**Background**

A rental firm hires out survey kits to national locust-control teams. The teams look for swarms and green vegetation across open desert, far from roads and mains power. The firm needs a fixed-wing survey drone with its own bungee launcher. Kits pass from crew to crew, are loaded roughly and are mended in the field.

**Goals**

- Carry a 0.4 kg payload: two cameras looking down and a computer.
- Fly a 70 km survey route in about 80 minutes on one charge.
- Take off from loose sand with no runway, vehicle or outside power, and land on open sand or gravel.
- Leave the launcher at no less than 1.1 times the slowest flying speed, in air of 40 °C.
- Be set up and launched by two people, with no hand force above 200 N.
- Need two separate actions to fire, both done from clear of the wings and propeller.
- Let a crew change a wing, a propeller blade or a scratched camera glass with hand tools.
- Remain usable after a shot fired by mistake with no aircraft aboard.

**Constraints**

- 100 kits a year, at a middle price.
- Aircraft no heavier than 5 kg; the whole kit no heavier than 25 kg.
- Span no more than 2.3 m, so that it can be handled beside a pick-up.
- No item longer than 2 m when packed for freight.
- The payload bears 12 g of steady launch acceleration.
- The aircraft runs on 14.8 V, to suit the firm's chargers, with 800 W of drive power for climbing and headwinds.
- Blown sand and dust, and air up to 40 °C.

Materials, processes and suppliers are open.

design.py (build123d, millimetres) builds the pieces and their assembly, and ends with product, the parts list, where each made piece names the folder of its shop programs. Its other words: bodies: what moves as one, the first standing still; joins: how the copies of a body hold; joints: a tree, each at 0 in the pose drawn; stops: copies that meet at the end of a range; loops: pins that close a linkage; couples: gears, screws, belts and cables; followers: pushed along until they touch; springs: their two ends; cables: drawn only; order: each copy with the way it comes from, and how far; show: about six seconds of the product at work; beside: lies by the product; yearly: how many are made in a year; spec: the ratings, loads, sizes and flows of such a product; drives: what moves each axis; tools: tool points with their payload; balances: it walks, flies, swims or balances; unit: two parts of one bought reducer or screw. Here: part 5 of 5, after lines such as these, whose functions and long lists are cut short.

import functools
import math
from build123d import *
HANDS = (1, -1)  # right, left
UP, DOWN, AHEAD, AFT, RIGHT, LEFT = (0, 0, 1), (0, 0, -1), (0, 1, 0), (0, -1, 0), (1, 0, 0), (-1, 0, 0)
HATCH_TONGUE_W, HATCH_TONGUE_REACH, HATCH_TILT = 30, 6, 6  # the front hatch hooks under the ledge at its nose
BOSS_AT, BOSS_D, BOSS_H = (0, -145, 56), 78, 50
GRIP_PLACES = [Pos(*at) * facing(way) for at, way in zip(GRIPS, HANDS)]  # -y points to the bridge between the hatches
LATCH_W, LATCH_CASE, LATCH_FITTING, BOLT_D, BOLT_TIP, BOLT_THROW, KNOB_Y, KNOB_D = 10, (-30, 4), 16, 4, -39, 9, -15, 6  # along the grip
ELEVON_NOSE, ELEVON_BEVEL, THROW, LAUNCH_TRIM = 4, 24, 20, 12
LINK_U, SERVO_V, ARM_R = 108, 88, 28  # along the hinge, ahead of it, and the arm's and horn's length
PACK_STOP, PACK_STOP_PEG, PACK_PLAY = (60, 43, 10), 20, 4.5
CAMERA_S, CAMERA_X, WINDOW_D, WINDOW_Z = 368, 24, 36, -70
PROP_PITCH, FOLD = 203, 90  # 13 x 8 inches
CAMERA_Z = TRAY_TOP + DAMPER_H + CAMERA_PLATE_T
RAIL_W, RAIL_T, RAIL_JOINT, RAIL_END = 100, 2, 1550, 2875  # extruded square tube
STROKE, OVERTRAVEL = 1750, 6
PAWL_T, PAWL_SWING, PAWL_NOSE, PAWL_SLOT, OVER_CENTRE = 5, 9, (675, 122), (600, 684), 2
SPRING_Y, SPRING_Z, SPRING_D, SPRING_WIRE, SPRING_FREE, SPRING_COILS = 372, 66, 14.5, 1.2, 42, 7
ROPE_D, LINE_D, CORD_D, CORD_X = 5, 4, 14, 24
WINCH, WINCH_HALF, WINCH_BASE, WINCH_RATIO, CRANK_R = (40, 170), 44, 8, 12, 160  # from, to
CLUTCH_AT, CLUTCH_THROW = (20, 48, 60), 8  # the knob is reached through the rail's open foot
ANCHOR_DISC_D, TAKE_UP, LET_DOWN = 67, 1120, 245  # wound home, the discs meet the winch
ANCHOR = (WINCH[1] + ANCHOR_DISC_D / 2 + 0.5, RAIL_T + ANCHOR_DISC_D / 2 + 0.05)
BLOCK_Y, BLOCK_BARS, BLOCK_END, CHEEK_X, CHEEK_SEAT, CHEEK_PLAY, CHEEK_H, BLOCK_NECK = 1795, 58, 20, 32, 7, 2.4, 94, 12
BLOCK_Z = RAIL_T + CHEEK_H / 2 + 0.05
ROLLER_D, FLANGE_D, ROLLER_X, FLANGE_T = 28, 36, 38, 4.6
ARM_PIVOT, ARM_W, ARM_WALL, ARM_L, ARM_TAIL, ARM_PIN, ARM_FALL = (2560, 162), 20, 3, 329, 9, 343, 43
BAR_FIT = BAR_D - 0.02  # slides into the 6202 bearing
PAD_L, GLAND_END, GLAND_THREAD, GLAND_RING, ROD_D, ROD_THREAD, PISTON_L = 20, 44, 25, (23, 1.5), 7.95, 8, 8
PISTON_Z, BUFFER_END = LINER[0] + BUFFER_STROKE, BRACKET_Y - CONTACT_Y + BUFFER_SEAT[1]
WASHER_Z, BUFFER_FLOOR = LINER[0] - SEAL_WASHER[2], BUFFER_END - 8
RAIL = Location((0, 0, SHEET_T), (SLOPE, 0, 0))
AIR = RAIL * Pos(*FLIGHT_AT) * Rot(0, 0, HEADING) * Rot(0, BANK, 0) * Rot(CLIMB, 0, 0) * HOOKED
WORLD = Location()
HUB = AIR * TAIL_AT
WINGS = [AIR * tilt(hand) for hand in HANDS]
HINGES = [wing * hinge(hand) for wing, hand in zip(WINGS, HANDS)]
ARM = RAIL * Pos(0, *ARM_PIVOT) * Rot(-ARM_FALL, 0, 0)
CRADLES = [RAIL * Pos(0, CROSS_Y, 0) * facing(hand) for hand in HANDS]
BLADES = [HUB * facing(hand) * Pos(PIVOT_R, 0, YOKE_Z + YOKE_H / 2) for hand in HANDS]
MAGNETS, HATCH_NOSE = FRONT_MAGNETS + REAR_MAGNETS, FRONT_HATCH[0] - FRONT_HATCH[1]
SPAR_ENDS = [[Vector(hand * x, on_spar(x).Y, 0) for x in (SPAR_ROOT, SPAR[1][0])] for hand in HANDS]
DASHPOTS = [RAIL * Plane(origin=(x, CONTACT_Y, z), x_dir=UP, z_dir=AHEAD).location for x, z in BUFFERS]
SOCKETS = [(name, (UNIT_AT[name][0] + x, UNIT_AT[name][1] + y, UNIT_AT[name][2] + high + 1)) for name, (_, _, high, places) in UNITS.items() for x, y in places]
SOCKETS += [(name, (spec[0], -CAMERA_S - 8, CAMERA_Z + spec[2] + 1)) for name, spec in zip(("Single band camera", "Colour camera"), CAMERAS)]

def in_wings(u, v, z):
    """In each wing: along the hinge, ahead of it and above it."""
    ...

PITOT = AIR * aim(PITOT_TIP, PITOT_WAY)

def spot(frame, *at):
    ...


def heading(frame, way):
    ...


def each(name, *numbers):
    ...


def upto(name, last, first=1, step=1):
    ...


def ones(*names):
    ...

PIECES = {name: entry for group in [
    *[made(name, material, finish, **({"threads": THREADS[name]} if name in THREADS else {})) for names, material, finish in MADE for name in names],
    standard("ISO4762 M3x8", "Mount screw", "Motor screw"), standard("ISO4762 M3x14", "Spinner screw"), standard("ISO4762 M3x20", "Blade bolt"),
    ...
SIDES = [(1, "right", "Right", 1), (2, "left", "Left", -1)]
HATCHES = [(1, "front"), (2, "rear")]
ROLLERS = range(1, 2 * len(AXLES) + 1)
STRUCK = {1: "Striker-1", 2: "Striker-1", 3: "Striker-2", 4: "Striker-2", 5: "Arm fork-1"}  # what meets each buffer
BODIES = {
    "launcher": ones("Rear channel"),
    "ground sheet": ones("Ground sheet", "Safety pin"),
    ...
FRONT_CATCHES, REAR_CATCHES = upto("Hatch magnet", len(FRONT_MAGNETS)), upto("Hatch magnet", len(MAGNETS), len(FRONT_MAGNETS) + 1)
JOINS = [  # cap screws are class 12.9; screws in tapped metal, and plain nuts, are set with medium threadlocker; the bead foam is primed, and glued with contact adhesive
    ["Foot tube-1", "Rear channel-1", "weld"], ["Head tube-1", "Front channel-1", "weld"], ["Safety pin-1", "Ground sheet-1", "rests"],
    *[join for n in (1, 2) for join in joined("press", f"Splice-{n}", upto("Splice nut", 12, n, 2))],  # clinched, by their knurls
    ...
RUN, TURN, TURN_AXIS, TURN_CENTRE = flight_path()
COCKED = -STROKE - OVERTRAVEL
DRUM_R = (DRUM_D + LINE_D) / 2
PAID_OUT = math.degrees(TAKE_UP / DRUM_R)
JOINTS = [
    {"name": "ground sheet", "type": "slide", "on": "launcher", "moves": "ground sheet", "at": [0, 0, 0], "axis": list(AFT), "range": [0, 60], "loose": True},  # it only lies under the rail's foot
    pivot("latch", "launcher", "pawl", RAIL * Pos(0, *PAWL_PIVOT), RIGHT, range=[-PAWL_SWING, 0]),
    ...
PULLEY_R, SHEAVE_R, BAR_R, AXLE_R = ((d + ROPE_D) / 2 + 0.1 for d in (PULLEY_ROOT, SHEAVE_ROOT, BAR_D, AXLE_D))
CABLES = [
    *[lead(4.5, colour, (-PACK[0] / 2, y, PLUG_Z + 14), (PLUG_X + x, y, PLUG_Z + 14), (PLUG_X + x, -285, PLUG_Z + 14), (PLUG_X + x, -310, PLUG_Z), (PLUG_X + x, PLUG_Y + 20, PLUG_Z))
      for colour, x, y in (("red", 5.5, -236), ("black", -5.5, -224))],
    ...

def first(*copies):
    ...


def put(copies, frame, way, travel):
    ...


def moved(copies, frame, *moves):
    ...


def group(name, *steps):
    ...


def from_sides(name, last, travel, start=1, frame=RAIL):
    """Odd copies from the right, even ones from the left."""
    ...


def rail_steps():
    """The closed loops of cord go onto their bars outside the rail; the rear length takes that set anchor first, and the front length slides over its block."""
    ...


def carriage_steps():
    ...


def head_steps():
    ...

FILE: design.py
def cradle_steps():
    return [
        *[step for n, side in enumerate(CRADLES, 1) for step in (
            group(f"wing rest {n}", first(f"Cross arm-{n}"), put(f"Post-{n}", side, UP, 20), put(f"Post screw-{n}", side, DOWN, 30), put(f"Elbow cheek-{2 * n - 1}", side, AFT, 10), put(f"Elbow cheek-{2 * n}", side, AHEAD, 10),
                  put(upto("Elbow bolt", 3 * n, 3 * n - 2), side, AFT, 30), put(upto("Elbow nut", 3 * n, 3 * n - 2), side, AHEAD, 10),
                  put([f"Wheel hub-{n}", f"Wheel tyre-{n}"], side, LEFT, 20), put(f"Wheel screw-{n}", side, LEFT, 45)),
            put(f"@wing rest {n}", side, RIGHT, 80), put(f"Thumb screw-{n}", side, UP, 20))],
        group("push roller", first("Push pin-1"), put("Push roller-1", ARM, RIGHT, 25)),
        group("push arm", first("Push arm-1"), *from_sides("Arm tip", 2, 10), *from_sides("Arm doubler", 2, 10), *from_sides("Pivot bush", 2, 15), put(upto("Tip bolt", 3), ARM, LEFT, 40), put(upto("Tip nut", 3), ARM, RIGHT, 15),
              put("@push roller", ARM, UP, 30), put("Push pin bolt-1", ARM, LEFT, 40), put("Push pin nut-1", ARM, RIGHT, 15)),
        put("@push arm", ARM, UP, 80), put("Arm pivot-1", ARM, LEFT, 55), put("Arm pivot washer-1", ARM, RIGHT, 15), put("Arm pivot nut-1", ARM, RIGHT, 20)]


def on_standoffs(copy, *numbers):
    return [put(upto("Standoff", *numbers), AIR, UP, 15), put(upto("Standoff nut", *numbers), AIR, DOWN, 15), put(copy, AIR, UP, 20), put(upto("Board screw", *numbers), AIR, UP, 40)]


def body_steps():
    return [
        group("cameras", first("Camera plate-1"), put(ones("Single band camera", "Colour camera"), AIR, UP, 40), put(upto("Camera screw", 8), AIR, DOWN, 40)),
        group("tray", first("Tray-1"), put("Hook-1", AIR, DOWN, 20), put(upto("Damper", 4), AIR, UP, 15), put(upto("Damper nut", 4), AIR, DOWN, 15), put("@cameras", AIR, UP, 40), put(upto("Damper nut", 8, 5), AIR, UP, 50),
              put(upto("Pack stop nut", 2), AIR, DOWN, 15), put(ones("Pack stop", "Airspeed sensor", "Supply plug", "Telemetry radio", "Receiver"), AIR, UP, 20), put(upto("Pack stop screw", 2), AIR, UP, 20), *on_standoffs("Computer-1", 8, 5)),
        group("deck", first("Deck-1"), *on_standoffs("Power board-1", 4, 1),
              put(ones("Autopilot pad", "Speed controller"), AIR, UP, 20), put("Autopilot-1", AIR, UP, 20)),
        group("switch", first("Switch plate-1"), put("Arming button-1", AIR, UP, 35), put("Panel nut-1", AIR, DOWN, 15)),
        group("upper body", first("Body-1"), put(upto("Seat magnet", len(MAGNETS)), AIR, UP, 60), put(ones("Main body sleeve", "Rear body sleeve"), AIR, DOWN, 70), put("Firewall-1", AIR, AFT, 80),
              put("Hatch keeper-1", AIR, DOWN, 60), put("@switch", AIR, UP, 50)),
        group("pitot", first("Pitot sleeve-1"), put("Pitot probe-1", PITOT, UP, 230)),
        first("Belly-1"), put(upto("Window", 2), AIR, DOWN, 40), put("@tray", AIR, UP, 120), put("@deck", AIR, UP, 50), put(upto("Signal plug", len(SOCKETS)), AIR, UP, 40),
        put("@pitot", PITOT, DOWN, 100), put("@upper body", AIR, UP, 100), put("Nose cap-1", AIR, AHEAD, 20),
        *[step for n, _, _, hand in SIDES for step in (
            group(f"body rib {n}", first(f"Root rib-{n}"), put([f"Lock block-{n}", f"Root socket-{n}"], AIR, (-hand, 0, 0), 20)), put(f"@body rib {n}", AIR, (hand, 0, 0), 40))]]


def propeller_steps():
    return [
        group("motor", first("Motor mount-1"), put(ones("Motor stator", "Motor rotor"), HUB, UP, 20), put(upto("Motor screw", 4), HUB, DOWN, 15)),
        group("blades", first("Yoke-1"), *[step for n, place in enumerate(BLADES, 1) for step in (put(f"Blade-{n}", place, RIGHT, 20), put(f"Blade bolt-{n}", place, AHEAD, 30), put(f"Blade nut-{n}", place, AFT, 15))]),
        put("@motor", HUB, UP, 80), put(upto("Mount screw", 4), HUB, UP, 80), *[put(copy, HUB, UP, 45) for copy in ("Collet-1", "Backplate-1", "@blades", *ones("Stop plate", "Hub washer", "Hub nut", "Spinner", "Spinner screw"))]]


def wing_steps(n, side, Side, hand):
    wing, frame, out, inboard = WINGS[n - 1], HINGES[n - 1], (hand, 0, 0), (-hand, 0, 0)
    inner, outer = 2 * n - 1, 2 * n
    return [
        group(f"{side} elevon", first(f"{Side} elevon-1"), put(f"Horn-{n}", wing, UP, 20), put(f"Elevon spar-{n}", wing, DOWN, 20), put(f"Hinge pin-{inner}", frame, inboard, 40), put(f"Hinge pin-{outer}", frame, out, 40),
              put(f"Hinge block-{inner}", frame, inboard, 25), put(f"Hinge block-{outer}", frame, out, 25)),
        group(f"{side} wing rib", first(f"Lock tongue-{n}"), put(f"Lock insert-{n}", AIR, UP, 15), put(f"Root rib-{n + 2}", AIR, inboard, 40), put(f"Root plug-{n}", AIR, out, 20)),
        group(f"{side} servo", first(f"Servo cover-{n}"), put([f"Servo case-{n}", f"Servo output-{n}"], wing, UP, 20), put(each("Servo screw", inner, outer), wing, UP, 20)),
        group(f"{side} pushrod", first(f"Pushrod-{n}"), put(f"Clevis nut-{inner}", frame, AFT, 15), put(f"Clevis nut-{outer}", frame, AHEAD, 15),
              put(f"Clevis-{inner}", frame, AFT, 15), put(f"Clevis-{outer}", frame, AHEAD, 15)),
        group(f"{side} spar", first(f"{Side} spar link-1"), put(f"Main wing sleeve-{n}", AIR, inboard, 85), put(f"Spar-{n}", wing, SPAR_ENDS[n - 1][1] - SPAR_ENDS[n - 1][0], 95)),
        group(f"{side} wing", first(f"{Side} panel-1"), put(f"@{side} spar", wing, UP, 30), put([f"Servo frame-{n}", f"Rear wing sleeve-{n}", f"{Side} winglet-1"], wing, UP, 30),
              put(f"@{side} elevon", wing, UP, 30), put(f"{Side} wing-1", wing, UP, 70), put(f"@{side} wing rib", AIR, inboard, 30),
              put(f"Servo socket-{n}", wing, DOWN, 40), put(f"Servo plug-{n}", wing, DOWN, 40), put(f"@{side} servo", wing, DOWN, 60), put(upto("Cover screw", 4 * n, 4 * n - 3), wing, DOWN, 25),
              put(f"@{side} pushrod", wing, UP, 20), put(each("Clevis pin", inner, outer), frame, out, 15), put(f"Fairing-{n}", wing, UP, 40)),
        put(f"@{side} wing", AIR, out, 250), put(f"Lock screw-{n}", AIR, UP, 40)]


def closing_steps():
    return [
        moved("Battery-1", AIR, (0, 0, PACK_STOP[2] + 1), (0, -75, 0), (0, 0, 130)), {"put": upto("Battery strap", 2), "in_place": "tied"},
        moved("Battery plug-1", AIR, (0, 15, 0), (0, 0, 130)),
        group("front hatch", first("Front hatch-1"), put(["Hatch tongue-1", *FRONT_CATCHES], AIR, DOWN, 35), put("Satellite receiver-1", AIR, UP, 30), put("Antenna boss-1", AIR, UP, 60)),
        group("rear hatch", first("Rear hatch-1"), put(REAR_CATCHES, AIR, DOWN, 10), put("Scoop-1", AIR, UP, 30)),
        {**moved("@front hatch", AIR, (0, -8, 0), (0, 0, 80)), "turn": {"at": spot(AIR, 0, HATCH_NOSE, BOSS_AT[2]), "axis": heading(AIR, LEFT), "angle": HATCH_TILT}}, put("@rear hatch", AIR, UP, 50),
        *[moved([f"Hatch latch-{n}", f"Hatch bolt-{n}"], AIR * place, (0, LATCH_FITTING, 0), (0, 0, 30)) for (n, _), place in zip(HATCHES, GRIP_PLACES)],  # glued with the bolt in its keeper, so the two line up
        put(upto("Grip", 2), AIR, UP, 30)]


ORDER = [
    group("launcher", *rail_steps(), *carriage_steps(), *head_steps(), *cradle_steps()),
    group("aircraft", *body_steps(), *propeller_steps(), put(ones("Main joiner", "Rear joiner"), AIR, RIGHT, 740), *wing_steps(*SIDES[0]), *wing_steps(*SIDES[1]), *closing_steps()),
    first("Ground sheet-1"), put("@launcher", WORLD, UP, 50), put(ones("Safety pin", "Winch crank") + upto("Stake", 4), WORLD, UP, 30), put("@aircraft", WORLD, UP, 50)]


def drawn_back(way):
    """The carriage that far down the rail, and the idlers that turn with it."""
    return {"launch": -way, "pulley": math.degrees(way / PULLEY_R), "sheave": math.degrees(way / 2 / SHEAVE_R),
            **{f"roller {n}": math.degrees(2 * way / ROLLER_D) * HANDS[(n - 1) % 2] for n in ROLLERS[:4]}}


product = {
    "name": "Desert locust survey drone with bungee launcher",
    "yearly": 100,
    "pieces": PIECES,
    "bodies": BODIES,
    "joins": JOINS,
    "joints": JOINTS,
    "stops": [{"joint": "launch", "at": 0, "between": ["Striker-1", "Buffer pad-1"]}, {"joint": "launch", "at": COCKED, "between": ["Axle-1", "Rear stop-1"]},
              {"joint": "latch", "at": 0, "between": ["Pawl-1", "Rear channel-1"]}, {"joint": "latch", "at": -PAWL_SWING, "between": ["Pawl-1", "Rear channel-1"]},
              *[{"joint": "clutch", "at": at, "between": ["Winch clutch-1", "Winch case-1"]} for at in (0, CLUTCH_THROW)],
              *[{"joint": f"{end} bolt", "at": at, "between": [f"Hatch bolt-{n}", f"Hatch latch-{n}"]} for n, end in HATCHES for at in (0, BOLT_THROW)],
              {"joint": "push arm", "at": 0, "between": ["Push arm-1", "Arm bumper-1"]}, {"joint": "push arm", "at": ARM_FALL, "between": ["Push arm-1", "Stop block-1"]},
              *[{"joint": f"blade {n}", "at": at, "between": [f"Blade-{n}", "Yoke-1"]} for n in (1, 2) for at in (0, FOLD)]],
    "loops": [{"between": [f"{side} pushrod", f"{side} elevon"], "at": spot(place, 0, 0, 0), "axis": heading(place, LEFT)} for (_, side, _, _), place in zip(SIDES, in_wings(LINK_U, 0, ARM_R))],
    "couples": [{"follows": "block", "drive": "launch", "ratio": -0.5, "cable": True},
                {"follows": "winch drum", "drive": "winch", "ratio": 1 / WINCH_RATIO, "between": ["Winch drum-1", "Winch worm-1"], "unit": True},
                {"follows": "anchor", "drive": "winch drum", "ratio": math.radians(DRUM_R), "cable": True}],
    "followers": [{"joint": f"buffer {n}", "between": [f"Buffer pad-{n}", striker], "toward": -1} for n, striker in STRUCK.items()],
    "springs": [{"copy": "Pawl spring-1", "from": ["pawl", spot(RAIL, 0, SPRING_Y, SPRING_Z)], "to": ["launcher", spot(RAIL, 0, SPRING_Y, RAIL_W - RAIL_T)]},
                *[{"copy": f"Shock cord-{n}", "from": ["anchor", spot(RAIL, hand * CORD_X, ANCHOR[0] - BAR_FIT / 2, ANCHOR[1])], "to": ["block", spot(RAIL, hand * CORD_X, BLOCK_Y + BAR_FIT / 2, BLOCK_Z)]} for n, _, _, hand in SIDES],
                *[{"copy": f"Buffer spring-{n}", "from": [f"buffer {n}", spot(place, 0, 0, PISTON_Z + PISTON_L)], "to": ["launcher", spot(place, 0, 0, BUFFER_FLOOR)]} for n, place in enumerate(DASHPOTS, 1)]],
    "cables": CABLES,
    "drives": [*[{"joint": f"{side} elevon", "by": [f"Servo case-{n}", f"Servo output-{n}"], "rated": 0.2, "peak": 0.6, "speed": 400} for n, side, _, _ in SIDES],
               {"joint": "propeller", "by": ["Motor stator-1", "Motor rotor-1"], "rated": 0.45, "peak": 0.7, "speed": 48000}],
    "tools": [{"on": "Camera plate-1", "at": spot(AIR, 0, -CAMERA_S, CAMERA_Z), "payload_kg": 0.4}],
    "balances": True,
    "beside": ones("Winch crank") + upto("Stake", 4),
    "order": ORDER,
    "show": [{"move": {"push arm": ARM_FALL, "winch": PAID_OUT * WINCH_RATIO * LET_DOWN / TAKE_UP}, "seconds": 0.3}, {"move": {"clutch": CLUTCH_THROW, "latch": -PAWL_SWING}, "seconds": 0.2},
             {"move": {**drawn_back(STROKE), "winch": PAID_OUT * WINCH_RATIO}, "seconds": 0.7}, {"move": {"latch": 0, "clutch": 0}, "seconds": 0.2},
             {"move": {"winch": 0, "flight.turn": TURN, "flight.slide": 1200 - RUN}, "seconds": 0.6}, {"move": {"flight.slide": -RUN}, "seconds": 0.4}, {"move": {"right elevon": THROW, "left elevon": THROW}, "seconds": 0.3},
             {"move": {"right elevon": -THROW, "left elevon": -THROW}, "seconds": 0.4}, {"move": {"latch": -PAWL_SWING, "right elevon": LAUNCH_TRIM, "left elevon": LAUNCH_TRIM}, "seconds": 0.3},
             {"move": drawn_back(0), "seconds": 0.5, "steady": True}, {"move": {"flight.slide": 400 - RUN, "push arm": 0, "latch": 0}, "seconds": 0.2, "steady": True},
             {"move": {"flight.slide": 1400 - RUN}, "seconds": 0.4, "steady": True},
             {"move": {"flight.slide": 0, "flight.turn": 0, "propeller": 1440, "right elevon": 15, "left elevon": -15}, "seconds": 1, "steady": True},
             {"move": {"propeller": 2880, "right elevon": 0, "left elevon": 0}, "seconds": 0.8, "steady": True}],
    "spec": {"grams": 22600, "volts": 14.8, "watts": 800},
}
